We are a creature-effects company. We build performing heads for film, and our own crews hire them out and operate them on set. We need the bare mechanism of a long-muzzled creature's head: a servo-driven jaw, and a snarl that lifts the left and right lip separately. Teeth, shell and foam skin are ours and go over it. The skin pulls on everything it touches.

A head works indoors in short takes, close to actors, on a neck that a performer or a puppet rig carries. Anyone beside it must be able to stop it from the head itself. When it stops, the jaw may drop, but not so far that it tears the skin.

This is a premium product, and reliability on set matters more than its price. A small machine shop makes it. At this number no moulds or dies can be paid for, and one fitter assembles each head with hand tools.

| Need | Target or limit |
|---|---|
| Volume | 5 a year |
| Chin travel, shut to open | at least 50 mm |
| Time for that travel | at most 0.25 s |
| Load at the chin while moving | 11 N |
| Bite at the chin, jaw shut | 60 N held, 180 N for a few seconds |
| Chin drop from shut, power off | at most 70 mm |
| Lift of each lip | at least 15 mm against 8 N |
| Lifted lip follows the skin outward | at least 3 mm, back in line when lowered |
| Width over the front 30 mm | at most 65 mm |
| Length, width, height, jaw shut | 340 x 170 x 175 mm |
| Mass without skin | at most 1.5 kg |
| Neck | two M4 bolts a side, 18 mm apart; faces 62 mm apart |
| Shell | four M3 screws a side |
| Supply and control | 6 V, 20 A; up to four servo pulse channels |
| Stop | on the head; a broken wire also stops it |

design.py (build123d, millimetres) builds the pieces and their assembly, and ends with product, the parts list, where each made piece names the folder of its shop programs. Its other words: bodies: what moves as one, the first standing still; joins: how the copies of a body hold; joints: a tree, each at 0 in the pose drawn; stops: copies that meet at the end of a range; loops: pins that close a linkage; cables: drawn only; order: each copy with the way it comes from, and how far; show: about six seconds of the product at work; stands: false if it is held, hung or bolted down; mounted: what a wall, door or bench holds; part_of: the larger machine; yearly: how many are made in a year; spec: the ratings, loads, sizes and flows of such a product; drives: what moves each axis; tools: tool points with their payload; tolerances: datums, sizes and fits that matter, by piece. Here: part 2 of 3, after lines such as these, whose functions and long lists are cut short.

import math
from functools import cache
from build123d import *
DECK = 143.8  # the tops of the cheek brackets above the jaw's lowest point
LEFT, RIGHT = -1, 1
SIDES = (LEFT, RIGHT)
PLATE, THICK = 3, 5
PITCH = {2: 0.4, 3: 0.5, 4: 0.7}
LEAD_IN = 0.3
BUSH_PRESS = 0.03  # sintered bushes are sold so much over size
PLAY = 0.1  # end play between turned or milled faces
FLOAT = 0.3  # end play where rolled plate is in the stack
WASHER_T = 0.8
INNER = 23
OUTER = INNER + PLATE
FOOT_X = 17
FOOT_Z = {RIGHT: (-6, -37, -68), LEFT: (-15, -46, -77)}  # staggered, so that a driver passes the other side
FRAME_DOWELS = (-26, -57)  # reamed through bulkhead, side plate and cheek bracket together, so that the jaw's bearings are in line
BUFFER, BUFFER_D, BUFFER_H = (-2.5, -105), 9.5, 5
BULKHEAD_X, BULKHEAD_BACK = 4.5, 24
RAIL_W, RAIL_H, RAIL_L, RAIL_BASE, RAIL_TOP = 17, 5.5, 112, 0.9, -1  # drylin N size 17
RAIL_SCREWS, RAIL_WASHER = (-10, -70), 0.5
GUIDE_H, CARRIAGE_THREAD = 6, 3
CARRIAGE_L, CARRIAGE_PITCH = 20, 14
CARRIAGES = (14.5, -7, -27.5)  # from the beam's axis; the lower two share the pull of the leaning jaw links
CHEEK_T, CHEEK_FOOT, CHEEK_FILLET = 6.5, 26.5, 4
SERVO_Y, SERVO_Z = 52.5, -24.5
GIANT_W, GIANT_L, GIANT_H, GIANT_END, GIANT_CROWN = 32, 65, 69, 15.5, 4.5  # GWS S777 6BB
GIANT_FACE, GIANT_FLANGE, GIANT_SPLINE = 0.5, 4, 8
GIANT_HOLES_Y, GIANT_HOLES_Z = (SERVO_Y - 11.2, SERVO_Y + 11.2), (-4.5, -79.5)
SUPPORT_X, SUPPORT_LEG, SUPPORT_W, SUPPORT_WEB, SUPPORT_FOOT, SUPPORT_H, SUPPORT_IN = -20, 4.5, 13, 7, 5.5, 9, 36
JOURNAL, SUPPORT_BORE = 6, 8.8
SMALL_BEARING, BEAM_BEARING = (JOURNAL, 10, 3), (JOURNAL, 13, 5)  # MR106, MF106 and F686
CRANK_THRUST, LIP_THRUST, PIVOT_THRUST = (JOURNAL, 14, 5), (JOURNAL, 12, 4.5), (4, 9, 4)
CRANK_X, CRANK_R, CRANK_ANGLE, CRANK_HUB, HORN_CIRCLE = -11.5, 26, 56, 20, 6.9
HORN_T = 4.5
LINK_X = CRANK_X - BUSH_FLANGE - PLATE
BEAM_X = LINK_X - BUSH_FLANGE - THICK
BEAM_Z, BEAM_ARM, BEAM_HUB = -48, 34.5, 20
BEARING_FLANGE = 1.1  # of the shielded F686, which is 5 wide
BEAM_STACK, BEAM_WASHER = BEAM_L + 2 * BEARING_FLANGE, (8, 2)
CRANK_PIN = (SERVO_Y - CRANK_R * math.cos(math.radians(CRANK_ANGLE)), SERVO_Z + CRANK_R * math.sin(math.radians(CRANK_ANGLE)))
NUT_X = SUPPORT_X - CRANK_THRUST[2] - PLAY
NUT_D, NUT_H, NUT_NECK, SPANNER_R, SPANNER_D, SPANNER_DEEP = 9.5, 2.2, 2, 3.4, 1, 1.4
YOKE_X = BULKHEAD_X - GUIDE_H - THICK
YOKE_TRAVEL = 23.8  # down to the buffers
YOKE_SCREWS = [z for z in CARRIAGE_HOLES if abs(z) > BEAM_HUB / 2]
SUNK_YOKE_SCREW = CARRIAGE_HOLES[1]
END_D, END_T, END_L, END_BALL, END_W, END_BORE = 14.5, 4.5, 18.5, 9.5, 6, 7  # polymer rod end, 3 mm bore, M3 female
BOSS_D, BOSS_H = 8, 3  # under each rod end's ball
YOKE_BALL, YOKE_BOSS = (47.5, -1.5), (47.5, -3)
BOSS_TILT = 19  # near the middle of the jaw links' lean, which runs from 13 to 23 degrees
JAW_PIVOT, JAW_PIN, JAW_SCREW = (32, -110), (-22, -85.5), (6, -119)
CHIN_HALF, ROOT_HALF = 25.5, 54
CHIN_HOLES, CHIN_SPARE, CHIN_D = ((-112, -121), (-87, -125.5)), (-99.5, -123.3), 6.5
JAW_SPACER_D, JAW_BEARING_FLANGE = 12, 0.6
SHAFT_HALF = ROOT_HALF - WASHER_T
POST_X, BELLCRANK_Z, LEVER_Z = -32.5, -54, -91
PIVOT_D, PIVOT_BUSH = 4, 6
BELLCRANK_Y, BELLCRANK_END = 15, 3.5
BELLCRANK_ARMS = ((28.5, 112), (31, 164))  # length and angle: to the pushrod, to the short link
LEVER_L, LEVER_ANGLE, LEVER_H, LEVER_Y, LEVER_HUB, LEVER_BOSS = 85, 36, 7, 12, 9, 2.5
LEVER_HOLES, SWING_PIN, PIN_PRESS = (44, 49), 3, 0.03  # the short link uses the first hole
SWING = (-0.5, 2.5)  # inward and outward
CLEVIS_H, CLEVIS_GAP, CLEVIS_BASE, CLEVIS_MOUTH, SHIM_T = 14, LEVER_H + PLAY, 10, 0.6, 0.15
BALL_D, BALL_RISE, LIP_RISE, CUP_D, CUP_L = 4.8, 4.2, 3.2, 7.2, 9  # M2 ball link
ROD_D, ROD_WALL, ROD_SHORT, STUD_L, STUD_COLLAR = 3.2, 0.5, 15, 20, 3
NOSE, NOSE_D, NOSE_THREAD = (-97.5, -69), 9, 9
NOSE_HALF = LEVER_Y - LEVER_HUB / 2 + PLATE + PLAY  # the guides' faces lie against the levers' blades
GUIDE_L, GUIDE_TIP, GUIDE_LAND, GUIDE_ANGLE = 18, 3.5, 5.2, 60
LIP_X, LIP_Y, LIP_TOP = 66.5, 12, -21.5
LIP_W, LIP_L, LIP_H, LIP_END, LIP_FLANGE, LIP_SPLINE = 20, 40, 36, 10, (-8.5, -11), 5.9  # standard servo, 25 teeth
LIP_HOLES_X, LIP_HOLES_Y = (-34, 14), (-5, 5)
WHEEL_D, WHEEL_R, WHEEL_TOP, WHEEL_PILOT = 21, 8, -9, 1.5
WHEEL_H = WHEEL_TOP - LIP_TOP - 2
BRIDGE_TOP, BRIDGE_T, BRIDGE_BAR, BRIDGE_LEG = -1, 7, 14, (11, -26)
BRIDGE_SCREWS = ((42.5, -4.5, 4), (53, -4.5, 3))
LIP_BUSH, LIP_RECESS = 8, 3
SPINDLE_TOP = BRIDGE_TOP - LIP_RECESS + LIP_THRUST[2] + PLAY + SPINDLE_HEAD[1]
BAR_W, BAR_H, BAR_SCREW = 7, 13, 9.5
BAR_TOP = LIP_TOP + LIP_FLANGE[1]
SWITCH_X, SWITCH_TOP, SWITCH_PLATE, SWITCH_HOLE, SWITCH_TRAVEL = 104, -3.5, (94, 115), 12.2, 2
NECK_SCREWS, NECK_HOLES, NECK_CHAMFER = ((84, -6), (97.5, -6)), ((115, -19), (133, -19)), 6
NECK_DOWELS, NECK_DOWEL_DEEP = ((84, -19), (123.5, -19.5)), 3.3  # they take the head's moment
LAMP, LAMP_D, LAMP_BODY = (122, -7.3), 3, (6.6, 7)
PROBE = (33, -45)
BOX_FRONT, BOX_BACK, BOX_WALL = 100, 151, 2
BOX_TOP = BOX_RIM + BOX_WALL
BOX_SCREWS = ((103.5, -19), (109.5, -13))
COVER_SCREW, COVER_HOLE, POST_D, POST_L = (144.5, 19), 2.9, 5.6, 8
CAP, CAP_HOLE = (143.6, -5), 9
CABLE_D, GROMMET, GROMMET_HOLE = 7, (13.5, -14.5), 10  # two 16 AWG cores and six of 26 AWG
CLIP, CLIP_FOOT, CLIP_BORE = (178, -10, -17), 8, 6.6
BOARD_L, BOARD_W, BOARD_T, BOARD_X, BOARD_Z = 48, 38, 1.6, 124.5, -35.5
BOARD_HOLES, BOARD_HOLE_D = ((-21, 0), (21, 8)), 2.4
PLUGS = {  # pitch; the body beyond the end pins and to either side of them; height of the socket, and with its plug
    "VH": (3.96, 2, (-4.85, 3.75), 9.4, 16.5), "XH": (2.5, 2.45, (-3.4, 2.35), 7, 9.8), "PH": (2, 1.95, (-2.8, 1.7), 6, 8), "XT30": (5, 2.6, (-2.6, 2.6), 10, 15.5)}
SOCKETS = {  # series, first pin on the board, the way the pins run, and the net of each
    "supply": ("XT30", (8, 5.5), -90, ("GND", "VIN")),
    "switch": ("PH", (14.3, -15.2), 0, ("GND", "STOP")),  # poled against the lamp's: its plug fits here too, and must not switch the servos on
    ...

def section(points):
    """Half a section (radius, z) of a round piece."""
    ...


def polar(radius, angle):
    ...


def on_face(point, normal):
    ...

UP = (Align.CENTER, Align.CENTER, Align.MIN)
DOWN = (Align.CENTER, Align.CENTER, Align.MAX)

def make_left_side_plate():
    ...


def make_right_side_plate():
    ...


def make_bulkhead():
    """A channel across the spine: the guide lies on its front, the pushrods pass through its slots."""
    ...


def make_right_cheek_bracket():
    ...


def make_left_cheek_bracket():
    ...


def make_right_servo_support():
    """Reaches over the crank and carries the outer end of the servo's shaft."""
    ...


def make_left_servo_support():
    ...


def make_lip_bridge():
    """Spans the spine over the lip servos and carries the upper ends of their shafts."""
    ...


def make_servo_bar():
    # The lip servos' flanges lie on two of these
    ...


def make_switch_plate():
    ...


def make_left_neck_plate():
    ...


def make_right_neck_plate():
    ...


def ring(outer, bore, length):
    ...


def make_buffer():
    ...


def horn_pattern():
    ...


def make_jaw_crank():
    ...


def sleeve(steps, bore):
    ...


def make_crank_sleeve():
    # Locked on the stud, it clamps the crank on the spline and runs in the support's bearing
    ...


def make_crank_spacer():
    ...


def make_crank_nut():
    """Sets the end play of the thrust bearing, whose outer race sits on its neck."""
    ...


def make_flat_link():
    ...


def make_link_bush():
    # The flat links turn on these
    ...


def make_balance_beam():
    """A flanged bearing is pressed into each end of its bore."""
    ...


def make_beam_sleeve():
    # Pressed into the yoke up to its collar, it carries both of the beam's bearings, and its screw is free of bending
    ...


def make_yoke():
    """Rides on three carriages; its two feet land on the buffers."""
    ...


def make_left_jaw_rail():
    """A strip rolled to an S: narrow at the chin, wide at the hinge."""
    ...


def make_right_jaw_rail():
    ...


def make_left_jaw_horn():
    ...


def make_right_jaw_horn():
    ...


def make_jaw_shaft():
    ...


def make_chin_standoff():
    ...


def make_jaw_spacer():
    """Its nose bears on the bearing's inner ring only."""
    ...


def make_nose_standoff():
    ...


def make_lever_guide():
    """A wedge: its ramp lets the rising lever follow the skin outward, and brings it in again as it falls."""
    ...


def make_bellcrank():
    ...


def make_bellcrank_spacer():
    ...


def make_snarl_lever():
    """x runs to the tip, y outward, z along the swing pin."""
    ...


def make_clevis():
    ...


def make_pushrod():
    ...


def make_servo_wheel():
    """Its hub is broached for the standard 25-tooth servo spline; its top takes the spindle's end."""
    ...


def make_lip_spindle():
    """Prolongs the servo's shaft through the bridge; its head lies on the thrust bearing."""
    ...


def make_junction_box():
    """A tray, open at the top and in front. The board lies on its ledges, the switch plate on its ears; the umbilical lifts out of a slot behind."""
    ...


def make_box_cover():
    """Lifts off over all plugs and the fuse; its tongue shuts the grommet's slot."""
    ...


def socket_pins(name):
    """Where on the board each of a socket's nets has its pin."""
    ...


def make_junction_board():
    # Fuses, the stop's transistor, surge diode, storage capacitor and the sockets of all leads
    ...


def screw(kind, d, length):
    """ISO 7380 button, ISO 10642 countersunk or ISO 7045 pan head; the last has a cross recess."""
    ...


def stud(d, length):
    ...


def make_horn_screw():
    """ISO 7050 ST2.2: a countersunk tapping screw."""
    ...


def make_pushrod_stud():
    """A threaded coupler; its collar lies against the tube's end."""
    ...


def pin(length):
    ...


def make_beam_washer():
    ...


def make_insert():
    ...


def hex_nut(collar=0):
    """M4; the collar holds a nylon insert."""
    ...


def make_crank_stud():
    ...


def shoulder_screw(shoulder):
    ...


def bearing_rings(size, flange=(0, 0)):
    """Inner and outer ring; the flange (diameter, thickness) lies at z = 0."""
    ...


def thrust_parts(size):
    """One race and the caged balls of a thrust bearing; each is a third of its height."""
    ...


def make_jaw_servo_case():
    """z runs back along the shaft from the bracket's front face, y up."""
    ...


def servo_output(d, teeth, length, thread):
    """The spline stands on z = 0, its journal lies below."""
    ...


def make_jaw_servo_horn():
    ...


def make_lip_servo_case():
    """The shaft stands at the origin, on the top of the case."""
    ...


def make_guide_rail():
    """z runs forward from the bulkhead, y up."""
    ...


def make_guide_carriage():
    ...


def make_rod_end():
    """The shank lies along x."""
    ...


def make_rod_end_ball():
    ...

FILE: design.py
def make_ball_cup():
    with BuildPart() as cup:
        Cylinder(CUP_D / 2, 2.2)
        fillet(cup.edges().filter_by(GeomType.CIRCLE), 0.6)
        with Locations(on_face((CUP_L, 0, 0), (1, 0, 0))):
            Cylinder(1.7, CUP_L - 4.5, align=DOWN)
        with Locations(on_face((4.5, 0, 0), (-1, 0, 0))):
            Cone(1.7, 0.9, 1.8, align=UP)
        with Locations(on_face((CUP_L, 0, 0), (1, 0, 0))):
            Hole(2 / 2, 5)
        Sphere(BALL_D / 2 + 0.03, mode=Mode.SUBTRACT)
    return cup.part


def ball_stud(thread, rise, socket):
    with BuildPart() as part:
        revolve(section([(0, -thread), (1, -thread), (1, 0), (2, 0), (2, rise - 2.9), (1.2, rise - 2.2), (1.2, rise), (0, rise)]), Axis.Z)
        with Locations((0, 0, rise)):
            Sphere(BALL_D / 2)
        if socket:
            with BuildSketch(Plane.XY.offset(rise + 0.6)):
                RegularPolygon(0.75, 6, major_radius=False)
            extrude(amount=BALL_D, mode=Mode.SUBTRACT)
    return part.part


def make_stop_switch():
    """The panel's top face is z = 0."""
    with BuildPart() as body:
        Cylinder(6, 7, align=UP)
        Cylinder(6, THICK, align=DOWN)
        with Locations((0, 0, -THICK)):
            Box(14, 14, 12, align=DOWN)
        with Locations(*[(0, s * 3.5, -THICK - 12) for s in SIDES]):
            Box(4.8, 0.8, 5, align=DOWN)
        with Locations((0, 0, 7)):
            Hole(3.05, 7)
        Cylinder(4.1, SWITCH_TRAVEL + 1, align=DOWN, mode=Mode.SUBTRACT)
    return body.part


def make_switch_plunger():
    with BuildPart() as plunger:
        Cylinder(3, 15.5, align=UP)
        Cylinder(4, 1, align=DOWN)
    return plunger.part


def make_switch_cap():
    with BuildPart() as cap:
        revolve(section([(0, 15.5), (2.99, 15.5), (2.99, 10), (6.3, 10), (6.3, 8), (7.3, 8), (7.1, 17.5), (0, 17.5)]), Axis.Z)
        fillet(cap.edges().group_by(Axis.Z)[-1], 0.6)
    return cap.part


def make_lamp():
    with BuildPart() as lamp:
        Cylinder(LAMP_BODY[0] / 2, LAMP_BODY[1], align=UP)
        fillet(lamp.edges().group_by(Axis.Z)[-1], 1.5)
        Cylinder(LAMP_D / 2 - 0.05, PLATE - 0.2, align=DOWN)
    return lamp.part


def make_fuse_cap():
    with BuildPart() as cap:
        with BuildSketch(Plane.XZ):
            with BuildLine():
                Polyline((0, -BOX_WALL - 1), (CAP_HOLE / 2, -BOX_WALL - 1), (CAP_HOLE / 2 + 0.4, -BOX_WALL), (CAP_HOLE / 2, -BOX_WALL),
                               (CAP_HOLE / 2, 0), (6.5, 0), (6.5, 0.8))
                TangentArc((0, 2.8), (6.5, 0.8), tangent=(1, 0))
                Line((0, 2.8), (0, -BOX_WALL - 1))
            make_face()
        revolve(axis=Axis.Z)
    return cap.part


def make_grommet():
    with BuildPart() as grommet:
        r, hole = CABLE_D / 2, GROMMET_HOLE / 2
        revolve(section([(r, -BOX_WALL - 1), (hole, -BOX_WALL - 1), (hole + 0.6, -BOX_WALL), (hole, -BOX_WALL), (hole, 0),
                         (hole + 1, 0), (hole + 1, 1.5), (hole, 3), (r, 3)]), Axis.Z)
    return grommet.part


def make_cable_clip():
    """Drawn shut, so that it squeezes the umbilical."""
    r = CLIP_BORE / 2
    with BuildPart() as clip:
        with BuildSketch(Plane.XZ):
            with Locations((0, r + 0.5)):
                Circle(r + 0.5)
            Rectangle(CLIP_FOOT + 2.5, 1, align=Align.MIN)
            with Locations((0, r + 0.5)):
                Circle(r, mode=Mode.SUBTRACT)
        extrude(amount=2.5, both=True)
        with Locations((CLIP_FOOT, 0)):
            Hole(2.4 / 2)
    return clip.part


def make_probe():
    with BuildPart() as probe:
        with BuildSketch():
            Polygon((-15, 10), (-11, -10), (19, -8), (2, 11), align=None)
        extrude(amount=0.3, dir=(0, 0, 1))
        with Locations((2, -6)):
            Box(3, 30, 1.2, align=UP, rotation=(0, 0, 18))
    return probe.part


@cache
def connector(series, ways):
    # A plug and its socket as one solid, the first pin at the origin and the others along x
    pitch, beyond, (near, far), socket, high = PLUGS[series]
    span = (ways - 1) * pitch
    with BuildPart() as part:
        with Locations((span / 2, (near + far) / 2)):
            Box(span + 2 * beyond, far - near, socket, align=UP)
        with Locations((span / 2, 0)):
            Box(span + 2 * beyond - 1, 2 * far - 0.5, high, align=UP)
    return part.part


# Places

def at(x, y, z):
    return Vector(x, y, DECK + z)


def placed(point, z_dir, x_dir=None):
    return Location(Plane(origin=point, z_dir=z_dir, x_dir=x_dir))


def flank(y, x=0, z=0, angle=0):
    """For plates seen from the left: their z runs toward the left."""
    return placed(at(x, y, z), (0, -1, 0), (1, 0, 0)) * Rot(0, 0, angle)


def outward(s, y, x, z):
    return placed(at(x, s * y, z), (0, s, 0), (1, 0, 0))


def inward(s, y, x, z):
    return placed(at(x, s * y, z), (0, -s, 0), (1, 0, 0))


def forward(x, y, z, toward=(1, 0)):
    return placed(at(x, y, z), (-1, 0, 0), (0, *toward))


def backward(x, y, z):
    return placed(at(x, y, z), (1, 0, 0), (0, 1, 0))


def upright(x, y, z, angle=0):
    return Location(at(x, y, z), (0, 0, angle))


def crank_place(s, x):
    return forward(x, s * SERVO_Y, SERVO_Z, (s * (CRANK_PIN[0] - SERVO_Y), CRANK_PIN[1] - SERVO_Z))


def lever_place(s):
    x, z = polar(1, 180 - LEVER_ANGLE)
    return placed(at(POST_X, s * LEVER_Y, LEVER_Z), Vector(x, 0, z).cross(Vector(0, s, 0)), (x, 0, z))


def on_lever(s, x, y, z=0):
    return (lever_place(s) * Pos(x, y, z)).position


def bellcrank_ball(s, arm):
    x, z = polar(*BELLCRANK_ARMS[arm])
    return at(POST_X + x, s * (BELLCRANK_Y - BALL_RISE), BELLCRANK_Z + z)


def lever_ball(s):
    return on_lever(s, LEVER_HOLES[0], -LEVER_HUB / 2 - BALL_RISE)


def wheel_ball(s):
    return at(LIP_X, s * (LIP_Y + WHEEL_R), WHEEL_TOP - PLATE - BALL_RISE)


def yoke_ball(s):
    return at(YOKE_X - BOSS_H - END_W / 2, s * YOKE_BALL[0], BEAM_Z + YOKE_BALL[1])


def jaw_ball(s):
    return at(JAW_PIN[0], s * (ROOT_HALF + PLATE - BOSS_H - END_W / 2), JAW_PIN[1])


def small_links(s):
    """The four ends of one side's ball links: ball, the link's other ball, and the way in which the stud stands."""
    inward_way = Vector(0, -s, 0)
    rod, short = (wheel_ball(s), bellcrank_ball(s, 0)), (bellcrank_ball(s, 1), lever_ball(s))
    return [(*rod, Vector(0, 0, -1)), (*rod[::-1], inward_way), (*short, inward_way), (*short[::-1], inward_way)]


def jaw_links(s):
    ahead, up = polar(1, BOSS_TILT)
    return [(yoke_ball(s), jaw_ball(s), Vector(-ahead, 0, up)), (jaw_ball(s), yoke_ball(s), Vector(0, -s, 0))]


def eye(ball, other, axis):
    way = (other - ball).normalized()
    return placed(ball, axis - way * axis.dot(way), way)


def rod_from(ball, other, start):
    """For a stud that begins start from the ball and points to the other."""
    way = (other - ball).normalized()
    return placed(ball + way * start, -way)


def centred(a, b, length):
    way = (b - a).normalized()
    return placed((a + b) / 2 + way * length / 2, way)


def plugged(name):
    series, (x, y), angle, nets = SOCKETS[name]
    return upright(BOARD_X + x, y, BOARD_Z + BOARD_T, angle) * connector(series, len(nets))


if __name__ == "__main__":
    head = Location(at(0, 0, 0))
    buffer, sleeve_, spacer, nut, bush = make_buffer(), make_crank_sleeve(), make_crank_spacer(), make_crank_nut(), make_link_bush()
    crank, link, horn_screw, jaw_spacer = make_jaw_crank(), make_flat_link(), make_horn_screw(), make_jaw_spacer()
    chin, guide, bellcrank, bellcrank_spacer = make_chin_standoff(), make_lever_guide(), make_bellcrank(), make_bellcrank_spacer()
    lever, clevis, pushrod, spindle, bar = make_snarl_lever(), make_clevis(), make_pushrod(), make_lip_spindle(), make_servo_bar()
    jaw_servo, jaw_output, horn = make_jaw_servo_case(), servo_output(GIANT_SPLINE, 15, HORN_T, 4), make_jaw_servo_horn()
    lip_servo, lip_output, wheel = make_lip_servo_case(), servo_output(LIP_SPLINE, 25, 3.5, 3), make_servo_wheel()
    carriage, rod_end, rod_end_ball, cup = make_guide_carriage(), make_rod_end(), make_rod_end_ball(), make_ball_cup()
    link_ball, lip_ball = ball_stud(PLATE, BALL_RISE, True), ball_stud(PLATE + LEVER_BOSS, LIP_RISE, False)
    crank_stud, pushrod_stud = make_crank_stud(), make_pushrod_stud()
    plain_nut, lock_nut = hex_nut(), hex_nut(1.8)
    support_inner, support_outer = bearing_rings(SMALL_BEARING)
    jaw_inner, jaw_outer = bearing_rings(SMALL_BEARING, (11.2, JAW_BEARING_FLANGE))
    beam_inner, beam_outer = bearing_rings(BEAM_BEARING, (15, BEARING_FLANGE))
    (crank_race, crank_cage), (lip_race, lip_cage), (pivot_race, pivot_cage) = map(thrust_parts, (CRANK_THRUST, LIP_THRUST, PIVOT_THRUST))
    pivot_bush, bellcrank_bush = (ring(PIVOT_BUSH + BUSH_PRESS, PIVOT_D, length) for length in (PLATE, 2 * PLATE))
    lip_bush = ring(LIP_BUSH + BUSH_PRESS, JOURNAL, BRIDGE_T - LIP_RECESS)
    washer, nylon, shim, insert = ring(9, 4.3, WASHER_T), ring(9, 4.3, WASHER_T), ring(8, 4.05, SHIM_T), make_insert()
    long_pivot, short_pivot = shoulder_screw(12), shoulder_screw(8)
    pivots = [(s, z) for z in (BELLCRANK_Z, LEVER_Z) for s in SIDES]
    rod_length = pushrod.bounding_box().size.Z
    beam_front = BEAM_X - BEARING_FLANGE
    beam_rows = (backward(beam_front, 0, BEAM_Z), forward(beam_front + BEAM_STACK, 0, BEAM_Z))

    assembly = Compound(children=[
        head * make_bulkhead(),  # Bulkhead-1
        flank(-INNER) * make_left_side_plate(),  # Left side plate-1
        flank(INNER) * make_right_side_plate(),  # Right side plate-1
        head * make_left_cheek_bracket(),  # Left cheek bracket-1
        head * make_right_cheek_bracket(),  # Right cheek bracket-1
        *[inward(s, INNER - PLATE, FOOT_X, z) * screw("button", 4, 12) for s in SIDES for z in FOOT_Z[s]],  # Foot screw
        *[outward(s, INNER - PLATE, FOOT_X, z) * pin(12) for s in SIDES for z in FRAME_DOWELS],  # Frame dowel
        forward(BULKHEAD_X, 0, RAIL_TOP, (-1, 0)) * make_guide_rail(),  # Guide rail-1
        forward(BULKHEAD_X - RAIL_BASE, 0, RAIL_SCREWS[0]) * ring(7, 3.2, RAIL_WASHER),  # Rail washer-1
        *[forward(BULKHEAD_X - RAIL_BASE - under, 0, z) * screw("button", 3, 5) for z, under in zip(RAIL_SCREWS, (RAIL_WASHER, 0))],  # Rail screw
        *[outward(s, OUTER, *BUFFER) * buffer for s in SIDES],  # Buffer
        *[outward(s, OUTER + BUFFER_H, *BUFFER) * screw("button", 4, 8) for s in SIDES],  # Buffer screw

        *[backward(0, s * SERVO_Y, SERVO_Z) * jaw_servo for s in SIDES],  # Jaw servo
        *[crank_place(s, CRANK_X + THICK + HORN_T) * jaw_output for s in SIDES],  # Jaw servo output
        *[backward(CHEEK_T + GIANT_FLANGE, s * y, GIANT_HOLES_Z[0]) * screw("button", 4, 16) for s in SIDES for y in GIANT_HOLES_Y],  # Upper servo screw
        *[backward(CHEEK_T + GIANT_FLANGE, s * y, GIANT_HOLES_Z[1]) * screw("button", 4, 10) for s in SIDES for y in GIANT_HOLES_Y],  # Lower servo screw
        head * make_left_servo_support(),  # Left servo support-1
        head * make_right_servo_support(),  # Right servo support-1
        *[crank_place(s, SUPPORT_X + LEAD_IN + SMALL_BEARING[2]) * support_outer for s in SIDES],  # Support bearing outer ring
        *[crank_place(s, SUPPORT_X + LEAD_IN + SMALL_BEARING[2]) * support_inner for s in SIDES],  # Support bearing inner ring
        *[crank_place(s, CRANK_X + THICK + HORN_T) * horn for s in SIDES],  # Servo horn
        *[crank_place(s, CRANK_X + THICK) * crank for s in SIDES],  # Jaw crank
        *[crank_place(s, CRANK_X) * Pos(*place) * horn_screw for s in SIDES for place in horn_pattern()],  # Horn screw
        *[crank_place(s, NUT_X - NUT_H) * crank_stud for s in SIDES],  # Crank stud
        *[crank_place(s, CRANK_X + THICK - 0.5) * sleeve_ for s in SIDES],  # Crank sleeve
        *[crank_place(s, CRANK_X) * spacer for s in SIDES],  # Crank spacer
        *[crank_place(s, SUPPORT_X - k * CRANK_THRUST[2] / 3) * crank_race for k in (0, 2) for s in SIDES],  # Crank thrust race
        *[crank_place(s, SUPPORT_X - CRANK_THRUST[2] / 3) * crank_cage for s in SIDES],  # Crank thrust cage
        *[crank_place(s, NUT_X + NUT_NECK) * nut for s in SIDES],  # Crank nut

        *[forward(LINK_X + PLATE, s * CRANK_PIN[0], CRANK_PIN[1], (s * (BEAM_ARM - CRANK_PIN[0]), BEAM_Z - CRANK_PIN[1])) * link for s in SIDES],  # Flat link
        *[forward(CRANK_X, s * CRANK_PIN[0], CRANK_PIN[1]) * bush for s in SIDES],  # Link bush
        *[backward(BEAM_X + THICK, s * BEAM_ARM, BEAM_Z) * bush for s in SIDES],  # Link bush
        *[forward(LINK_X - FLOAT, s * CRANK_PIN[0], CRANK_PIN[1]) * screw("button", 4, 8) for s in SIDES],  # Crank pin screw
        *[forward(BEAM_X, s * BEAM_ARM, BEAM_Z) * screw("button", 4, 12) for s in SIDES],  # Beam pin screw
        *[backward(LINK_X + PLATE + FLOAT, s * BEAM_ARM, BEAM_Z) * plain_nut for s in SIDES],  # Beam pin nut
        forward(BEAM_X + THICK, 0, BEAM_Z) * make_balance_beam(),  # Balance beam-1
        *[row * beam_outer for row in beam_rows],  # Beam bearing outer ring
        *[row * beam_inner for row in beam_rows],  # Beam bearing inner ring
        forward(YOKE_X + THICK - FLOAT, 0, BEAM_Z) * make_beam_sleeve(),  # Beam sleeve-1
        forward(beam_front - PLAY, 0, BEAM_Z) * make_beam_washer(),  # Beam washer-1
        forward(beam_front - PLAY - BEAM_WASHER[1] + 0.04, 0, BEAM_Z) * screw("sunk", 3, 25),  # Beam screw-1
        forward(YOKE_X + THICK, 0, BEAM_Z, (-1, 0)) * make_yoke(),  # Yoke-1
        *[forward(BULKHEAD_X, 0, BEAM_Z + z, (-1, 0)) * carriage for z in CARRIAGES],  # Guide carriage
        *[forward(YOKE_X, 0, BEAM_Z + z) * screw("button", 3, 8) for z in YOKE_SCREWS],  # Yoke screw
        forward(YOKE_X + 0.04, 0, BEAM_Z + SUNK_YOKE_SCREW) * screw("sunk", 3, 8),  # Sunk yoke screw-1

        *[eye(*end) * rod_end for s in SIDES for end in jaw_links(s)],  # Rod end
        *[placed(ball, axis) * rod_end_ball for s in SIDES for ball, _, axis in jaw_links(s)],  # Rod end ball
        *[centred(yoke_ball(s), jaw_ball(s), 12) * stud(3, 12) for s in SIDES],  # Jaw link stud
        *[placed(ball + axis * END_W / 2, axis) * screw("pan", 3, 14) for s in SIDES for ball, _, axis in jaw_links(s)[:1]],  # Yoke ball screw
        *[placed(ball + axis * END_W / 2, axis) * screw("pan", 3, 12) for s in SIDES for ball, _, axis in jaw_links(s)[1:]],  # Rod end screw
        flank(0) * make_left_jaw_rail(),  # Left jaw rail-1
        flank(0) * make_right_jaw_rail(),  # Right jaw rail-1
        flank(-ROOT_HALF - PLATE) * make_left_jaw_horn(),  # Left jaw horn-1
        flank(ROOT_HALF + PLATE) * make_right_jaw_horn(),  # Right jaw horn-1
        *[outward(s, ROOT_HALF + 2 * PLATE, *JAW_SCREW) * screw("button", 4, 12) for s in SIDES],  # Jaw horn screw
        *[inward(s, ROOT_HALF, *JAW_SCREW) * lock_nut for s in SIDES],  # Jaw horn nut
        *[outward(s, ROOT_HALF + 2 * PLATE, *JAW_PIVOT) * screw("sunk", 4, 12) for s in SIDES],  # Jaw shaft screw
        flank(SHAFT_HALF, *JAW_PIVOT) * make_jaw_shaft(),  # Jaw shaft-1
        *[inward(s, ROOT_HALF, *JAW_PIVOT) * washer for s in SIDES],  # Jaw shaft washer
        *[inward(s, SHAFT_HALF, *JAW_PIVOT) * jaw_spacer for s in SIDES],  # Jaw spacer
        *[inward(s, OUTER + JAW_BEARING_FLANGE, *JAW_PIVOT) * jaw_outer for s in SIDES],  # Jaw bearing outer ring
        *[inward(s, OUTER + JAW_BEARING_FLANGE, *JAW_PIVOT) * jaw_inner for s in SIDES],  # Jaw bearing inner ring
        *[flank(CHIN_HALF, *place) * chin for place in CHIN_HOLES],  # Chin standoff
        *[outward(s, CHIN_HALF + PLATE, *place) * screw("sunk", 3, 10) for s in SIDES for place in CHIN_HOLES],  # Chin screw

        flank(NOSE_HALF, *NOSE) * make_nose_standoff(),  # Nose standoff-1
        *[outward(s, NOSE_HALF, *NOSE) * Rot(0, 0, -s * GUIDE_ANGLE) * guide for s in SIDES],  # Lever guide
        *[outward(s, OUTER, *NOSE) * screw("button", 4, 22) for s in SIDES],  # Nose screw
        *[inward(s, OUTER, POST_X, LEVER_Z) * pivot_bush for s in SIDES],  # Pivot bush
        *[inward(s, OUTER, POST_X, BELLCRANK_Z) * bellcrank_bush for s in SIDES],  # Bellcrank bush
        *[outward(s, OUTER + k * PIVOT_THRUST[2] / 3, POST_X, z) * pivot_race for k in (0, 2) for s, z in pivots],  # Pivot thrust race
        *[outward(s, OUTER + PIVOT_THRUST[2] / 3, POST_X, z) * pivot_cage for s, z in pivots],  # Pivot thrust cage
        *[outward(s, OUTER + PIVOT_THRUST[2], POST_X, BELLCRANK_Z) * long_pivot for s in SIDES],  # Bellcrank pivot screw
        *[outward(s, OUTER + PIVOT_THRUST[2], POST_X, LEVER_Z) * short_pivot for s in SIDES],  # Clevis pivot screw
        *[outward(s, BELLCRANK_Y + PLATE, POST_X, BELLCRANK_Z) * bellcrank_spacer for s in SIDES],  # Bellcrank spacer
        *[flank(s * (BELLCRANK_Y + PLATE / 2) + PLATE / 2, POST_X, BELLCRANK_Z) * bellcrank for s in SIDES],  # Bellcrank
        *[outward(s, LEVER_Y + CLEVIS_BASE, POST_X, LEVER_Z) * shim for s in SIDES],  # Clevis shim
        *[outward(s, LEVER_Y + CLEVIS_BASE + SHIM_T, POST_X, LEVER_Z) * nylon for s in SIDES],  # Clevis washer
        *[lever_place(s) * clevis for s in SIDES],  # Clevis
        *[lever_place(s) * Pos(0, 0, -CLEVIS_H / 2) * pin(CLEVIS_H) for s in SIDES],  # Swing pin
        *[lever_place(s) * lever for s in SIDES],  # Snarl lever
        *[placed(on_lever(s, LEVER_L, PLATE + LEVER_BOSS - LEVER_HUB / 2), (0, s, 0)) * lip_ball for s in SIDES],  # Lip ball
        *[placed(ball - axis * BALL_RISE, axis) * link_ball for s in SIDES for ball, _, axis in small_links(s)],  # Ball stud
        *[eye(*end) * cup for s in SIDES for end in small_links(s)],  # Ball cup
        *[centred(bellcrank_ball(s, 1), lever_ball(s), 12) * stud(2, 12) for s in SIDES],  # Short link stud
        *[rod_from(ball, other, CUP_L / 2) * pushrod_stud for s in SIDES for ball, other, _ in small_links(s)[:2]],  # Pushrod stud
        *[centred(wheel_ball(s), bellcrank_ball(s, 0), -rod_length) * pushrod for s in SIDES],  # Pushrod

        *[upright(LIP_X + x, 0, BAR_TOP) * bar for x in LIP_HOLES_X],  # Servo bar
        *[outward(s, OUTER, LIP_X + x, BAR_TOP - BAR_SCREW) * screw("button", 3, 8) for s in SIDES for x in LIP_HOLES_X],  # Bar screw
        *[upright(LIP_X, s * LIP_Y, LIP_TOP) * lip_servo for s in SIDES],  # Lip servo
        *[upright(LIP_X, s * LIP_Y, LIP_TOP + 1.5, s * 90) * lip_output for s in SIDES],  # Lip servo output
        *[upright(LIP_X + x, s * LIP_Y + y, LIP_TOP + LIP_FLANGE[0]) * screw("button", 3, 6) for s in SIDES for x in LIP_HOLES_X for y in LIP_HOLES_Y],  # Lip servo screw
        *[upright(LIP_X, s * LIP_Y, WHEEL_TOP - WHEEL_H, s * 90) * wheel for s in SIDES],  # Servo wheel
        head * make_lip_bridge(),  # Lip bridge-1
        *[outward(s, OUTER, *BRIDGE_SCREWS[0][:2]) * screw("button", 4, 6) for s in SIDES],  # Bridge screw
        *[outward(s, OUTER, *BRIDGE_SCREWS[1][:2]) * screw("button", 3, 6) for s in SIDES],  # Small bridge screw
        *[upright(LIP_X, s * LIP_Y, BRIDGE_TOP - BRIDGE_T) * lip_bush for s in SIDES],  # Lip bush
        *[upright(LIP_X, s * LIP_Y, BRIDGE_TOP - LIP_RECESS + k * LIP_THRUST[2] / 3) * lip_race for k in (0, 2) for s in SIDES],  # Lip thrust race
        *[upright(LIP_X, s * LIP_Y, BRIDGE_TOP - LIP_RECESS + LIP_THRUST[2] / 3) * lip_cage for s in SIDES],  # Lip thrust cage
        *[upright(LIP_X, s * LIP_Y, WHEEL_TOP - WHEEL_PILOT) * spindle for s in SIDES],  # Lip spindle
        *[upright(LIP_X, s * LIP_Y, SPINDLE_TOP - 0.04) * screw("sunk", 3, 25) for s in SIDES],  # Spindle screw

        upright(0, 0, SWITCH_TOP) * make_switch_plate(),  # Switch plate-1
        upright(SWITCH_X, 0, SWITCH_TOP) * make_stop_switch(),  # Stop switch-1
        upright(SWITCH_X, 0, SWITCH_TOP) * make_switch_plunger(),  # Switch plunger-1
        upright(SWITCH_X, 0, SWITCH_TOP) * make_switch_cap(),  # Switch cap-1
        upright(SWITCH_X, 0, SWITCH_TOP) * sleeve([(15.5, 2.5)], 12),  # Switch nut-1
        flank(-OUTER) * make_left_neck_plate(),  # Left neck plate-1
        flank(OUTER) * make_right_neck_plate(),  # Right neck plate-1
        *[outward(s, INNER, *place) * pin(6) for s in SIDES for place in NECK_DOWELS],  # Neck dowel
        *[outward(s, OUTER + THICK, *NECK_SCREWS[0]) * screw("sunk", 3, 8) for s in SIDES],  # Neck plate screw
        *[outward(s, OUTER + THICK, *NECK_SCREWS[1]) * screw("sunk", 3, 14) for s in SIDES],  # Switch plate screw
        outward(LEFT, OUTER, *LAMP) * make_lamp(),  # Pilot lamp-1
        head * make_junction_box(),  # Junction box-1
        *[outward(s, INNER, *place) * insert for s in SIDES for place in BOX_SCREWS],  # Box insert
        *[outward(s, OUTER, *place) * screw("sunk", 3, 8) for s in SIDES for place in BOX_SCREWS],  # Box screw
        head * make_box_cover(),  # Box cover-1
        *[upright(COVER_SCREW[0], s * COVER_SCREW[1], BOX_TOP) * screw("pan", 2.2, 9.5) for s in SIDES],  # Cover screw
        upright(BOARD_X, 0, BOARD_Z) * make_junction_board(),  # Junction board-1
        *[upright(BOARD_X + x, y, BOARD_Z + BOARD_T) * screw("pan", 2.2, 6.5) for x, y in BOARD_HOLES],  # Board screw
        *[plugged(name) for name in ("left jaw", "right jaw")],  # Jaw connector
        *[plugged(name) for name in ("left lip", "right lip")],  # Servo connector
        *[plugged(name) for name in ("switch", "lamp", "probe")],  # Two-way connector
        plugged("signals"),  # Signal connector-1
        plugged("supply"),  # Power connector-1
        upright(*CAP, BOX_TOP) * make_fuse_cap(),  # Fuse cap-1
        backward(BOX_BACK, *GROMMET) * make_grommet(),  # Grommet-1
        upright(*CLIP, 180) * make_cable_clip(),  # Cable clip-1
        upright(CLIP[0] - CLIP_FOOT, CLIP[1], CLIP[2] + 1) * screw("pan", 2.2, 6.5),  # Clip screw-1

        flank(-SERVO_Y - GIANT_W / 2, *PROBE) * make_probe(),  # Temperature probe-1
    ])


NAME = {LEFT: "left", RIGHT: "right"}
ALUMINIUM = "aluminium 6061-T6"
X, Y, Z = Vector(1, 0, 0), Vector(0, 1, 0), Vector(0, 0, 1)


def made(name, material=ALUMINIUM, finish="aluminium", **more):
    return {name: {"folder": name.lower().replace(" ", "_"), "material": material, "finish": finish, **more}}


def bought(name, article, finish=None, **more):
    return {name: {"bought": article, **({"finish": finish} if finish else {}), **more}}


def thread(d, start, end, male=False, pitch=None):
    return {"male": male, "d": d, "pitch": pitch or PITCH[d], "from": start, "to": end}


def copies(name, *numbers):
    return [f"{name}-{n}" for n in numbers]


def of(s, name, count=1, skip=0):
    """One side's copies of a piece: the left ones come first."""
    first = skip + (count if s == RIGHT else 0)
    return copies(name, *range(first + 1, first + count + 1))


def one(s, name, skip=0):
    return of(s, name, 1, skip)[0]


def both(name, count=1, skip=0):
    return of(LEFT, name, count, skip) + of(RIGHT, name, count, skip)


def handed(s, name):
    return f"{NAME[s].capitalize()} {name}-1"


def put(what, way=None, travel=20):
    step = {"put": [what] if isinstance(what, str) else what}
    return step if way is None else {**step, "from": way, "travel": travel}


def group(name, steps):
    return {"group": name, "steps": steps}


def thrust_steps(s, name, way, skip=0, races=2):
    return [put([one(s, f"{name} thrust race", skip), one(s, f"{name} thrust cage", skip), one(s, f"{name} thrust race", skip + races)], way, 25)]


def side_bodies(s):
    n, cups, studs = NAME[s], of(s, "Ball cup", 4), of(s, "Ball stud", 4)
    return {
        f"{n} crank": [*[one(s, p) for p in ("Jaw servo output", "Servo horn", "Jaw crank", "Crank stud", "Crank sleeve", "Crank spacer", "Crank nut",
                                             "Crank thrust cage", "Support bearing inner ring", "Link bush", "Crank pin screw")],
                       one(s, "Crank thrust race", 2), *of(s, "Horn screw", 4)],
        f"{n} flat link": of(s, "Flat link"),
        f"{n} jaw link": [*of(s, "Rod end", 2), one(s, "Jaw link stud")],
        f"{n} wheel": [*[one(s, p) for p in ("Lip servo output", "Servo wheel", "Lip spindle", "Spindle screw", "Lip thrust cage")], one(s, "Lip thrust race", 2), studs[0]],
        f"{n} pushrod": [one(s, "Pushrod"), *of(s, "Pushrod stud", 2), *cups[:2]],
        f"{n} bellcrank": [*[one(s, p) for p in ("Bellcrank", "Bellcrank spacer", "Bellcrank pivot screw", "Pivot thrust cage")], one(s, "Pivot thrust race", 4), *studs[1:3]],
        f"{n} short link": [one(s, "Short link stud"), *cups[2:]],
        f"{n} clevis": [*[one(s, p) for p in ("Clevis", "Clevis shim", "Clevis washer", "Clevis pivot screw", "Swing pin")],
                        one(s, "Pivot thrust cage", 2), one(s, "Pivot thrust race", 6)],
        f"{n} snarl lever": [one(s, "Snarl lever"), one(s, "Lip ball"), studs[3]]}


def joint(name, kind, on, moves, point, axis, span=None, **more):
    return {"name": name, "type": kind, "on": on, "moves": moves, "at": point, "axis": axis, **({"range": span} if span else {}), **more}


def side_joints(s):
    """A crank that turns forward opens the jaw; a wheel that turns forward lifts the lip. The skin swings a lifted lever to either stop."""
    n = NAME[s]
    swing = on_lever(s, 0, 0, 1) - on_lever(s, 0, 0)
    return [
        joint(f"{n} jaw servo", "hinge", "frame", f"{n} crank", at(CRANK_X, s * SERVO_Y, SERVO_Z), X * s, [-8, 58]),
        joint(f"{n} crank pin", "hinge", f"{n} crank", f"{n} flat link", at(LINK_X, s * CRANK_PIN[0], CRANK_PIN[1]), X),
        joint(f"{n} yoke ball", "ball", "yoke", f"{n} jaw link", yoke_ball(s), (jaw_ball(s) - yoke_ball(s)).normalized()),
        joint(f"{n} lip servo", "hinge", "frame", f"{n} wheel", at(LIP_X, s * LIP_Y, WHEEL_TOP), Z * -s, [-40, 40]),
        joint(f"{n} wheel ball", "ball", f"{n} wheel", f"{n} pushrod", wheel_ball(s), (bellcrank_ball(s, 0) - wheel_ball(s)).normalized()),
        joint(f"{n} bellcrank", "hinge", "frame", f"{n} bellcrank", at(POST_X, s * INNER, BELLCRANK_Z), Y),
        joint(f"{n} bellcrank ball", "ball", f"{n} bellcrank", f"{n} short link", bellcrank_ball(s, 1), (lever_ball(s) - bellcrank_ball(s, 1)).normalized()),
        joint(f"{n} snarl", "hinge", "frame", f"{n} clevis", at(POST_X, s * INNER, LEVER_Z), Y),
        joint(f"{n} lip swing", "hinge", f"{n} clevis", f"{n} snarl lever", on_lever(s, 0, 0), swing, list(SWING), holds_by="load", after={f"{n} lip servo": 40})]


def side_loops(s):
    n = NAME[s]
    return [
        {"between": [f"{n} flat link", "beam"], "at": at(LINK_X, s * BEAM_ARM, BEAM_Z), "axis": X},
        {"between": [f"{n} jaw link", "jaw"], "type": "ball", "at": jaw_ball(s), "axis": Y},
        {"between": [f"{n} pushrod", f"{n} bellcrank"], "type": "ball", "at": bellcrank_ball(s, 0), "axis": Y},
        {"between": [f"{n} short link", f"{n} snarl lever"], "type": "ball", "at": lever_ball(s), "axis": Y}]


def side_joins(s):
    plate = handed(s, "side plate")
    return [
        *[[bush, plate, "press"] for bush in (one(s, "Pivot bush"), one(s, "Bellcrank bush"))],
        [one(s, "Jaw bearing outer ring"), plate, "press"],
        [one(s, "Support bearing outer ring"), handed(s, "servo support"), "press"],
        [one(s, "Lip bush"), "Lip bridge-1", "press"],
        *[[dowel, "Bulkhead-1", "press"] for dowel in of(s, "Frame dowel", 2)],
        *[[dowel, plate, "press"] for dowel in of(s, "Neck dowel", 2)],
        [one(s, "Swing pin"), one(s, "Clevis"), "press"],
        *[[end, one(s, "Pushrod"), "solder"] for end in of(s, "Pushrod stud", 2)],
        *[[insert, "Junction box-1", "press"] for insert in of(s, "Box insert", 2)]]  # knurled, and melted in hot


def pivot_steps(s, name, skip):
    """A shoulder screw goes in with its thrust bearing on it; what lies inside the plate is then threaded on its shoulder."""
    title, out = f"{NAME[s]} {name.lower()} pivot", Y * s
    return [group(title, [put(one(s, f"{name} pivot screw")), *thrust_steps(s, "Pivot", -out, skip, 4)]), put(f"@{title}", out)]


def side_plate_steps(s):
    """A side plate with its bellcrank and snarl lever."""
    n, out, cups, studs = NAME[s], Y * s, of(s, "Ball cup", 4), of(s, "Ball stud", 4)
    short = (lever_ball(s) - bellcrank_ball(s, 1)).normalized()
    return [group(f"{n} side", [
        put(handed(s, "side plate")),
        put([one(s, "Pivot bush"), one(s, "Bellcrank bush"), *of(s, "Neck dowel", 2)], out),
        put([one(s, "Jaw bearing outer ring"), one(s, "Jaw bearing inner ring")], out),
        put(one(s, "Buffer"), out), put(one(s, "Buffer screw"), out),
        group(f"{n} lever", [
            put(one(s, "Clevis")), put(one(s, "Snarl lever"), -out),
            put(one(s, "Swing pin"), on_lever(s, 0, 0, 1) - on_lever(s, 0, 0)), put(one(s, "Lip ball"), out)]),
        *pivot_steps(s, "Clevis", 2), put(one(s, "Clevis washer"), -out), put(one(s, "Clevis shim"), -out), put(f"@{n} lever", -out),
        *pivot_steps(s, "Bellcrank", 0), put(one(s, "Bellcrank spacer"), -out), put(one(s, "Bellcrank"), -out),
        put(studs[1:], -out),
        group(f"{n} short link", [put(one(s, "Short link stud")), put(cups[2], -short), put(cups[3], short)]),
        put(f"@{n} short link", -out)]),
        put(f"@{n} side", out, 60), put(handed(s, "cheek bracket"), out, 40), put(of(s, "Foot screw", 3), -out, 15)]


def wheel_steps(s):
    """The wheel goes on the centred servo with its ball link in place."""
    title = f"{NAME[s]} wheel"
    return [group(title, [put(one(s, "Servo wheel")), put([of(s, "Ball stud", 4)[0], of(s, "Ball cup", 4)[0]], -Z)]),
            {"put": [f"@{title}"], "path": [Z * 3.5, Y * -s, Z * 30]}]


def pushrod_steps(s):
    """The rod goes in through the bulkhead and is screwed into the wheel's cup; its front cup snaps on the bellcrank's ball."""
    n, ahead = NAME[s], (bellcrank_ball(s, 0) - wheel_ball(s)).normalized()
    ends = of(s, "Pushrod stud", 2)
    return [
        group(f"{n} pushrod", [put(one(s, "Pushrod")), put(ends[0], -ahead), put(ends[1], ahead), put(of(s, "Ball cup", 4)[1], ahead)]),
        {"put": [f"@{n} pushrod"], "turn": {"at": wheel_ball(s) + ahead * 0.75 * CUP_L, "axis": Z, "angle": 2 * s}, "path": [ahead * 6, Z * 5, ahead * 100, Z * 60]}]


def jaw_servo_steps(s):
    n = NAME[s]
    return [
        put([one(s, "Jaw servo"), one(s, "Jaw servo output")], X, 60), put(of(s, "Lower servo screw", 2), X),
        group(f"{n} crank", [put(one(s, "Jaw crank")), put(one(s, "Servo horn"), X), put(of(s, "Horn screw", 4), -X)]),
        put(f"@{n} crank", -X, 30)]


def flat_link_steps(s):
    n = NAME[s]
    return [
        group(f"{n} flat link", [put(one(s, "Flat link")), put(one(s, "Link bush"), X), put(one(s, "Link bush", 2), -X)]),
        put(f"@{n} flat link", Z, 70), put(one(s, "Crank pin screw"), -X),
        put(one(s, "Beam pin nut"), -Z, 25), put(one(s, "Beam pin screw"), -X),
        put(handed(s, "servo support"), Z, 40), put(of(s, "Upper servo screw", 2), X),
        put(one(s, "Crank spacer"), Y * s, 30),
        group(f"{n} stud", [put(one(s, "Crank stud")), put(one(s, "Crank sleeve"), -X, 30)]), put(f"@{n} stud", -X, 35),
        put([one(s, "Support bearing outer ring"), one(s, "Support bearing inner ring")], -X),
        *thrust_steps(s, "Crank", -X), put(one(s, "Crank nut"), -X)]


def jaw_horn_steps(s):
    n, out, down = NAME[s], Y * s, (jaw_ball(s) - yoke_ball(s)).normalized()
    ends, balls = of(s, "Rod end", 2), of(s, "Rod end ball", 2)
    return [
        group(f"{n} jaw horn", [
            put(handed(s, "jaw horn")),
            group(f"{n} jaw link", [put(one(s, "Jaw link stud")), put([ends[0], balls[0]], -down), put([ends[1], balls[1]], down)]),
            put(f"@{n} jaw link", -out), put(one(s, "Rod end screw"), -out)]),
        put(f"@{n} jaw horn", out, 40), put([one(s, "Jaw shaft screw"), one(s, "Jaw horn screw")], out), put(one(s, "Jaw horn nut"), -out, 8),
        put(one(s, "Yoke ball screw"), jaw_links(s)[0][2])]


def cable(d, finish, *points):
    """Through points of the frame, leaving each toward the next."""
    spots = [at(*p) for p in points]
    ways = [(spots[min(k + 1, len(spots) - 1)] - p).normalized() + (p - spots[max(k - 1, 0)]).normalized() if 0 < k < len(spots) - 1
            else spots[k + 1] - p if k == 0 else p - spots[k - 1] for k, p in enumerate(spots)]
    return {"d": d, "finish": finish, "through": [["frame", p, way.normalized()] for p, way in zip(spots, ways)]}


def into_plug(name, net, r, angle=180):
    """The last points of a wire: it comes from the side at angle, and arches with radius r down to the pin that carries net."""
    (x, y), (dx, dy) = socket_pins(name)[net], polar(r, angle)
    top = BOARD_Z + BOARD_T + PLUGS[SOCKETS[name][0]][-1]
    arc = [(1 - across, up) for across, up in (polar(1, turn) for turn in (90, 45, 10, 0))]
    return [(BOARD_X + x + dx * out, y + dy * out, top + r * up) for out, up in arc]


def jaw_lead(s, k):
    """The wire to a jaw plug's pin k. The three lie side by side, and pass under the side plate's tail into the box."""
    name, d = f"{NAME[s]} jaw", 1.7 * (k - 1)
    end = into_plug(name, SOCKETS[name][3][k], 5.5, 180 - s * 18 * (k - 1))
    _, y, top = end[0]
    return [(49, s * (SERVO_Y - d), -1), (54 - d / 2, s * (49.5 - d), 1.5), (58 - d, s * 42, -3), (62 - d, s * (34 - d / 2), -12), (69, s * (32 - d), -22), (82, s * (33 - d), -28.5),
            (99, s * (32 - d), -30.5), (106.5 - d, s * 25, -30), (107 - d, y + s * 2, -27), (106.5 - d / 2, y, -19), (111.5, y, top), *end[k == 0:]]


def lip_lead(s):
    name = f"{NAME[s]} lip"
    return [(LIP_X + LIP_END + 3, s * LIP_Y, LIP_TOP + 4 - LIP_H), (86, s * 11, -52), (91, s * 10, -43), (94, s * 9, -32), (101, s * 8.5, -27),
            (110, s * 8.3, -23.5), *into_plug(name, SOCKETS[name][3][1], 4, 180 - s * 25)]


LAMP_SLEEVE = [(135, -35.5, -12.5), (140, -37.5, -19), (142.5, -39.5, -26)]


def lamp_lead(s, net):
    """One wire of the twisted pair, which hangs in a loop behind the left jaw servo."""
    d = s * 0.8
    return [(LAMP[0] + LAMP_BODY[0] / 2, -31 + d, LAMP[1]), (130, -33 + d, -8.5), *[(x, y + d, z) for x, y, z in LAMP_SLEEVE], (140 + d, -45 - d, -37), (136 - d, -52 - d, -51),
            (132 - d, -57 + d, -65), (122, -57 + d, -72), (109 + d, -49, -70), (102 + d, -38, -59), (104 + d, -31, -42), (111, -24, -31 + d),
            (117, -19.3, -27 + d), (122, -19.3, -22.5 + d), *into_plug("lamp", net, 4.5, 215)]


def probe_lead(s, net):
    d, side = s * 0.6, -SERVO_Y - GIANT_W / 2 - 1
    bow = {LEFT: [(44, side, -11.5), (62, -68, -7.5), (77, -62, -11)], RIGHT: [(42, side + 1, -9.5), (60, -61, -5), (76, -53, -8)]}[s]
    return [(PROBE[0] - 2.5 + d, side + 0.4, PROBE[1] + 8.3), (30 + 2 * d, side, -22), *bow, (83, -48 + d, -22), (90, -39 + d, -34), (102, -31 + d, -36),
            (110 + d, -22, -32.3), (110.5 + d, -10, -31.3), (111 + d, 2, -31), (115, 7.9, -27 + d), (124, 7.9, -22 + d), (131, 10, -22 + d), *into_plug("probe", net, 3.5, 155)]


def switch_lead(s, net):
    """From a lug under the switch, and between the left plugs."""
    y, d = s * 3.5, s * 0.6
    return [(SWITCH_X, y, SWITCH_TOP - THICK - 17), (105, y - 0.5, -28.3), (109.5, y / 2 - 4.5, -28.5), (115, -7.8, -26.5 + d), (127, -7.8, -22 + d), *into_plug("switch", net, 4, 130)]


CABLE_END = (BOX_BACK - 3, *GROMMET)  # the umbilical's jacket ends inside the box


def core(name, net, r, angle, aside, up):
    """From its place in the jacket to its plug."""
    x, y, z = CABLE_END
    return [(x, y + aside, z + up), (x - 1, y + aside, z + up), *into_plug(name, net, r, angle)]


def umbilical():
    """Out of the grommet, and round a bend of three diameters into the clip."""
    r, level = 3 * CABLE_D, CLIP[2] + CLIP_BORE / 2 + 0.5
    bend = [(CLIP[0] - r + dx, GROMMET[0] - r + dy, z) for (dx, dy), z in ((polar(r, 90), GROMMET[1]), (polar(r, 60), (GROMMET[1] + level) / 2), (polar(r, 30), level))]
    return [CABLE_END, (BOX_BACK + 3, *GROMMET), *bend, *[(CLIP[0], CLIP[1] + y, level) for y in (2.5, -2.5)], (177.8, -18, level), (177.5, -26, -15.7), (177.5, -33, -22), (180, -39, -31)]


GIANT_SERVO = "giant servo GWS S777 6BB with potentiometer, 6 V, 4.1 N m stall, 500 deg/s"
LIP_SERVO = "standard metal-gear servo with potentiometer, 6 V, 0.9 N m stall, 400 deg/s"
GUIDE = "linear guide drylin N size 17, rail 112 long with three carriages"
ROD_END = "polymer rod end, 3 mm bore, M3 female"
BALL_LINK = "ball link M2, 4.8 mm ball stud in a nylon cup"
SWITCH = "latching push-button stop switch 12 mm, 24 V 10 A"
CONNECTORS = [*both("Jaw connector"), *both("Servo connector"), *copies("Two-way connector", 1, 2, 3), "Signal connector-1", "Power connector-1"]
YOKE_SCREW_COPIES = [*copies("Yoke screw", 1, 2, 3, 4), "Sunk yoke screw-1"]

SHOW = [(57, 0, 0, 0, 1), (57, 38, 38, 2, 0.7), (-7, 38, 38, 0, 0.6), (-7, -38, 38, 0, 0.7), (30, 38, -38, 0, 1), (-7, -38, -38, 0, 1), (0, 0, 0, 0, 1)]

product = {
    "name": "Animatronic creature head mechanism (robot jaw and snarl)",
    "yearly": 5,
    "part_of": "animatronic creature",
    "stands": False,
    "mounted": ["Left neck plate-1", "Right neck plate-1"],
    "pieces": {
        **{k: v for name in (
            "Bulkhead", "Left side plate", "Right side plate", "Left cheek bracket", "Right cheek bracket", "Left servo support", "Right servo support",
            "Jaw crank", "Flat link", "Balance beam", "Yoke", "Servo wheel", "Left jaw horn", "Right jaw horn", "Chin standoff", "Nose standoff",
            "Bellcrank", "Clevis", "Snarl lever", "Servo bar", "Lip bridge", "Switch plate", "Left neck plate", "Right neck plate") for k, v in made(name).items()},
        **{k: v for name in ("Left jaw rail", "Right jaw rail") for k, v in made(name, "aluminium 5052-H32").items()},
        **{k: v for name in ("Buffer", "Crank spacer", "Jaw spacer", "Lever guide", "Bellcrank spacer") for k, v in made(name, "acetal (POM)", "black plastic").items()},
        **{k: v for name in ("Crank sleeve", "Lip spindle") for k, v in made(name, "stainless steel 303", "stainless steel").items()},
        **made("Jaw shaft", "alloy steel 42CrMo4", "steel"), **made("Beam sleeve", "alloy steel 42CrMo4", "steel"),
        **made("Crank nut", "brass C360", "brass", threads=[thread(4, [0, 0, 0], [0, 0, NUT_NECK + NUT_H])]),
        **made("Pushrod", "brass C260", "brass"), **made("Link bush", "phosphor bronze", "bronze"),
        **made("Junction box", "PA12", "black plastic"), **made("Box cover", "PA12", "black plastic"), **made("Junction board", "FR4", "FR4"),

        **bought("Jaw servo", GIANT_SERVO, "black plastic", grams=184),
        **bought("Jaw servo output", GIANT_SERVO, "steel", grams=6, threads=[thread(4, [0, 0, HORN_T], [0, 0, HORN_T - 10])]),
        **bought("Servo horn", "round nylon servo horn 20 mm, 15 teeth, with four pilot holes", "white plastic", material="PA6", grams=1.2),
        **bought("Lip servo", LIP_SERVO, "black plastic", grams=46),
        **bought("Lip servo output", LIP_SERVO, "brass", grams=4, threads=[thread(3, [0, 0, 3.5], [0, 0, -6.5])]),
        **bought("Horn screw", "countersunk tapping screw ISO 7050 ST2.2x9.5", "zinc steel", threads=[thread(2.2, [0, 0, -1.1], [0, 0, -THICK - HORN_T], True, -0.8)]),
        **bought("Guide rail", GUIDE, "aluminium", material="aluminium 6063-T6", grams=12),
        **bought("Guide carriage", GUIDE, "#e3d9a8 plastic", grams=2,
                 threads=[thread(3, [0, k * CARRIAGE_PITCH / 2, GUIDE_H], [0, k * CARRIAGE_PITCH / 2, GUIDE_H - CARRIAGE_THREAD]) for k in (1, -1)]),
        **bought("Rod end", ROD_END, "black plastic", material="PA6-GF30", grams=1.1, threads=[thread(3, [END_L, 0, 0], [END_L - END_BORE, 0, 0])]),
        **bought("Rod end ball", ROD_END, "#e3d9a8 plastic", grams=0.4),
        **bought("Ball cup", BALL_LINK, "black plastic", material="PA6", grams=0.1, threads=[thread(2, [CUP_L, 0, 0], [CUP_L - 5, 0, 0])]),  # the stud cuts this thread itself, and grips in it
        **bought("Ball stud", BALL_LINK, "chrome", grams=0.6, threads=[thread(2, [0, 0, 0], [0, 0, -PLATE], True)]),
        **bought("Pushrod stud", "threaded solder coupler M2x20", "zinc steel", material="free-cutting steel 11SMnPb30",
                 threads=[thread(2, [0, 0, 0], [0, 0, CUP_L / 2 - ROD_SHORT + STUD_COLLAR], True)]),
        **bought("Lip ball", "threaded steel ball 4.8 mm, M2", "chrome", grams=0.7, threads=[thread(2, [0, 0, 0], [0, 0, -PLATE - LEVER_BOSS], True)]),
        **{k: v for name, article, grams in (("Support", "ball bearing MR106 6x10x3", 0.8), ("Jaw", "flanged ball bearing MF106 6x10x3", 0.9), ("Beam", "flanged ball bearing F686 6x13x5", 2.9))
           for part, share in (("inner", 0.35), ("outer", 0.65)) for k, v in bought(f"{name} bearing {part} ring", article, "steel", grams=round(grams * share, 1)).items()},
        **{k: v for name, article, grams in (("Crank", "thrust ball bearing F6-14M 6x14x5", 1.3), ("Lip", "thrust ball bearing F6-12M 6x12x4.5", 0.8), ("Pivot", "thrust ball bearing F4-9M 4x9x4", 0.4))
           for part, finish, share in (("race", "steel", 1), ("cage", "brass", 0.7)) for k, v in bought(f"{name} thrust {part}", article, finish, grams=round(grams * share, 1)).items()},
        **bought("Pivot bush", "sintered bronze bush 4x6x3", "bronze", material="sintered bronze"),
        **bought("Bellcrank bush", "sintered bronze bush 4x6x6", "bronze", material="sintered bronze"),
        **bought("Lip bush", "sintered bronze bush 6x8x4", "bronze", material="sintered bronze"),
        **bought("Bellcrank pivot screw", "low-head shoulder screw 4x12, M3, thread lock", "steel", threads=[thread(3, [0, 0, -12], [0, 0, -15.5], True)]),
        **bought("Clevis pivot screw", "low-head shoulder screw 4x8, M3, thread lock", "steel", threads=[thread(3, [0, 0, -8], [0, 0, -11.5], True)]),
        **{k: v for name, article in {
            "Foot screw": "ISO7380 M4x12", "Rail screw": "ISO7380 M3x5", "Rail washer": "ISO7089 M3", "Buffer screw": "ISO7380 M4x8", "Upper servo screw": "ISO7380 M4x16",
            "Lower servo screw": "ISO7380 M4x10", "Crank stud": "ISO4026 M4x30", "Crank pin screw": "ISO7380 M4x8",
            "Beam pin screw": "ISO7380 M4x12", "Beam pin nut": "ISO4032 M4", "Yoke screw": "ISO7380 M3x8", "Sunk yoke screw": "ISO10642 M3x8",
            "Jaw link stud": "ROD M3x12", "Yoke ball screw": "ISO7045 M3x14 class 10.9", "Rod end screw": "ISO7045 M3x12 class 10.9", "Jaw horn screw": "ISO7380 M4x12",
            "Jaw horn nut": "ISO10511 M4", "Jaw shaft washer": "ISO7089 M4", "Jaw shaft screw": "ISO10642 M4x12", "Chin screw": "ISO10642 M3x10",
            "Nose screw": "ISO7380 M4x22", "Swing pin": "ISO2338 3x14", "Frame dowel": "ISO2338 3x12", "Neck dowel": "ISO2338 3x6",
            "Short link stud": "ROD M2x12", "Bar screw": "ISO7380 M3x8", "Lip servo screw": "ISO7380 M3x6",
            "Bridge screw": "ISO7380 M4x6", "Small bridge screw": "ISO7380 M3x6", "Neck plate screw": "ISO10642 M3x8", "Switch plate screw": "ISO10642 M3x14",
            "Box screw": "ISO10642 M3x8", "Board screw": "TAPPING 2.2x6.5", "Clip screw": "TAPPING 2.2x6.5"}.items()
           for k, v in bought(name, article, "zinc steel").items()},
        **bought("Clevis shim", "shim ring DIN 988 4x8x0.15", "steel", material="steel DC01"),  # its thickness is chosen at assembly
        **bought("Clevis washer", "NYLON M4"), **bought("Box insert", "INSERT M3x4"),
        **bought("Beam washer", "countersunk washer M3, 8x2", "blackened steel", material="free-cutting steel 11SMnPb30"),
        **bought("Beam screw", "ISO10642 M3x25", "blackened steel"), **bought("Spindle screw", "ISO10642 M3x25", "blackened steel"),
        **bought("Cover screw", "TAPPING 2.2x9.5", "blackened steel"),
        **bought("Stop switch", SWITCH, "black plastic", grams=7, threads=[thread(12, [0, 0, 7], [0, 0, -THICK], True, 0.75)]),
        **bought("Switch plunger", SWITCH, "black plastic", grams=1),
        **bought("Switch cap", "push-button cap 14.5 mm", "white plastic", material="ABS", grams=1),
        **bought("Switch nut", "round panel nut M12x0.75", "chrome", grams=1.5, threads=[thread(12, [0, 0, 0], [0, 0, 2.5], pitch=0.75)]),
        **bought("Pilot lamp", "green LED pilot lamp 6.5 mm, 6 V 20 mA, with sleeved resistor", "#1fa85a plastic", material="PC", grams=1),
        **bought("Jaw connector", "JST VH 3-way keyed and latched plug and socket, 10 A", "white plastic", grams=1.8),
        **bought("Servo connector", "JST XH 3-way keyed plug and socket, 3 A", "white plastic", grams=0.6),
        **bought("Two-way connector", "JST PH 2-way keyed plug and socket, 2 A", "white plastic", grams=0.3),
        **bought("Signal connector", "JST PH 6-way keyed plug and socket, 2 A", "white plastic", grams=0.7),
        **bought("Power connector", "Amass XT30 keyed plug and socket, 15 A, 30 A peak", "yellow plastic", grams=2),
        **bought("Fuse cap", "rubber blanking cap 9 mm", "black rubber", material="rubber"),
        **bought("Grommet", "rubber cable grommet 7x10", "black rubber", material="rubber"),
        **bought("Cable clip", "brass P-clip 7 mm", "brass", material="brass C260"),
        **bought("Temperature probe", "self-adhesive NTC temperature probe 10k", "#9a9684 plastic", grams=0.5),
    },
    "bodies": {
        "frame": ["Bulkhead-1"],
        "yoke": ["Yoke-1", *copies("Guide carriage", 1, 2, 3), *YOKE_SCREW_COPIES, "Beam sleeve-1", "Beam washer-1", "Beam screw-1", *both("Beam bearing inner ring"),
                 *both("Yoke ball screw"), *copies("Rod end ball", 1, 3)],
        "beam": ["Balance beam-1", *both("Beam bearing outer ring"), *both("Link bush", 1, 2), *both("Beam pin screw"), *both("Beam pin nut")],
        "jaw": [*[handed(s, p) for s in SIDES for p in ("jaw rail", "jaw horn")], "Jaw shaft-1", *both("Chin screw", 2),
                *[c for p in ("Jaw horn screw", "Jaw horn nut", "Jaw shaft screw", "Jaw shaft washer", "Jaw spacer", "Jaw bearing inner ring", "Chin standoff") for c in both(p)],
                *both("Rod end screw"), *copies("Rod end ball", 2, 4)],
        **side_bodies(LEFT), **side_bodies(RIGHT),
        "button": ["Switch plunger-1", "Switch cap-1"]},
    "joins": [
        *side_joins(LEFT), *side_joins(RIGHT),
        *[[outer, "Balance beam-1", "press"] for outer in both("Beam bearing outer ring")], ["Beam sleeve-1", "Yoke-1", "press"], ["Switch cap-1", "Switch plunger-1", "press"],
        ["Pilot lamp-1", "Left side plate-1", "glue"], ["Temperature probe-1", "Jaw servo-1", "glue"],
        ["Fuse cap-1", "Box cover-1", "snap"], ["Grommet-1", "Junction box-1", "snap"],  # rubber lips, squeezed through their holes
        *[[c, "Junction board-1", "solder"] for c in CONNECTORS]],  # only the sockets are soldered, and the plugs pull out
    # Joints without a range follow the servos: the yoke from 2 up to 22 down, the jaw from 2 shut to 20 open, each lever 8 either way.
    # Without power the jaw falls to 22 degrees, where the yoke's feet lie on the buffers.
    "joints": [
        joint("yoke", "slide", "frame", "yoke", at(YOKE_X + THICK, 0, BEAM_Z), -Z),
        joint("beam", "hinge", "yoke", "beam", at(BEAM_X, 0, BEAM_Z), X),
        joint("jaw", "hinge", "frame", "jaw", at(JAW_PIVOT[0], 0, JAW_PIVOT[1]), -Y),
        *side_joints(LEFT), *side_joints(RIGHT),
        joint("stop button", "slide", "frame", "button", at(SWITCH_X, 0, SWITCH_TOP), -Z, [0, SWITCH_TRAVEL], holds_by=["Stop switch-1", "Switch plunger-1"])],
    "stops": [{"joint": "stop button", "at": end, "between": ["Switch plunger-1", "Stop switch-1"]} for end in (0, SWITCH_TRAVEL)]
    + [{"joint": f"{NAME[s]} lip swing", "at": end, "between": [one(s, "Snarl lever"), one(s, "Clevis")]} for s in SIDES for end in SWING]
    + [{"joint": "yoke", "at": YOKE_TRAVEL, "between": ["Yoke-1", one(s, "Buffer")]} for s in SIDES],
    "loops": [*side_loops(LEFT), *side_loops(RIGHT)],
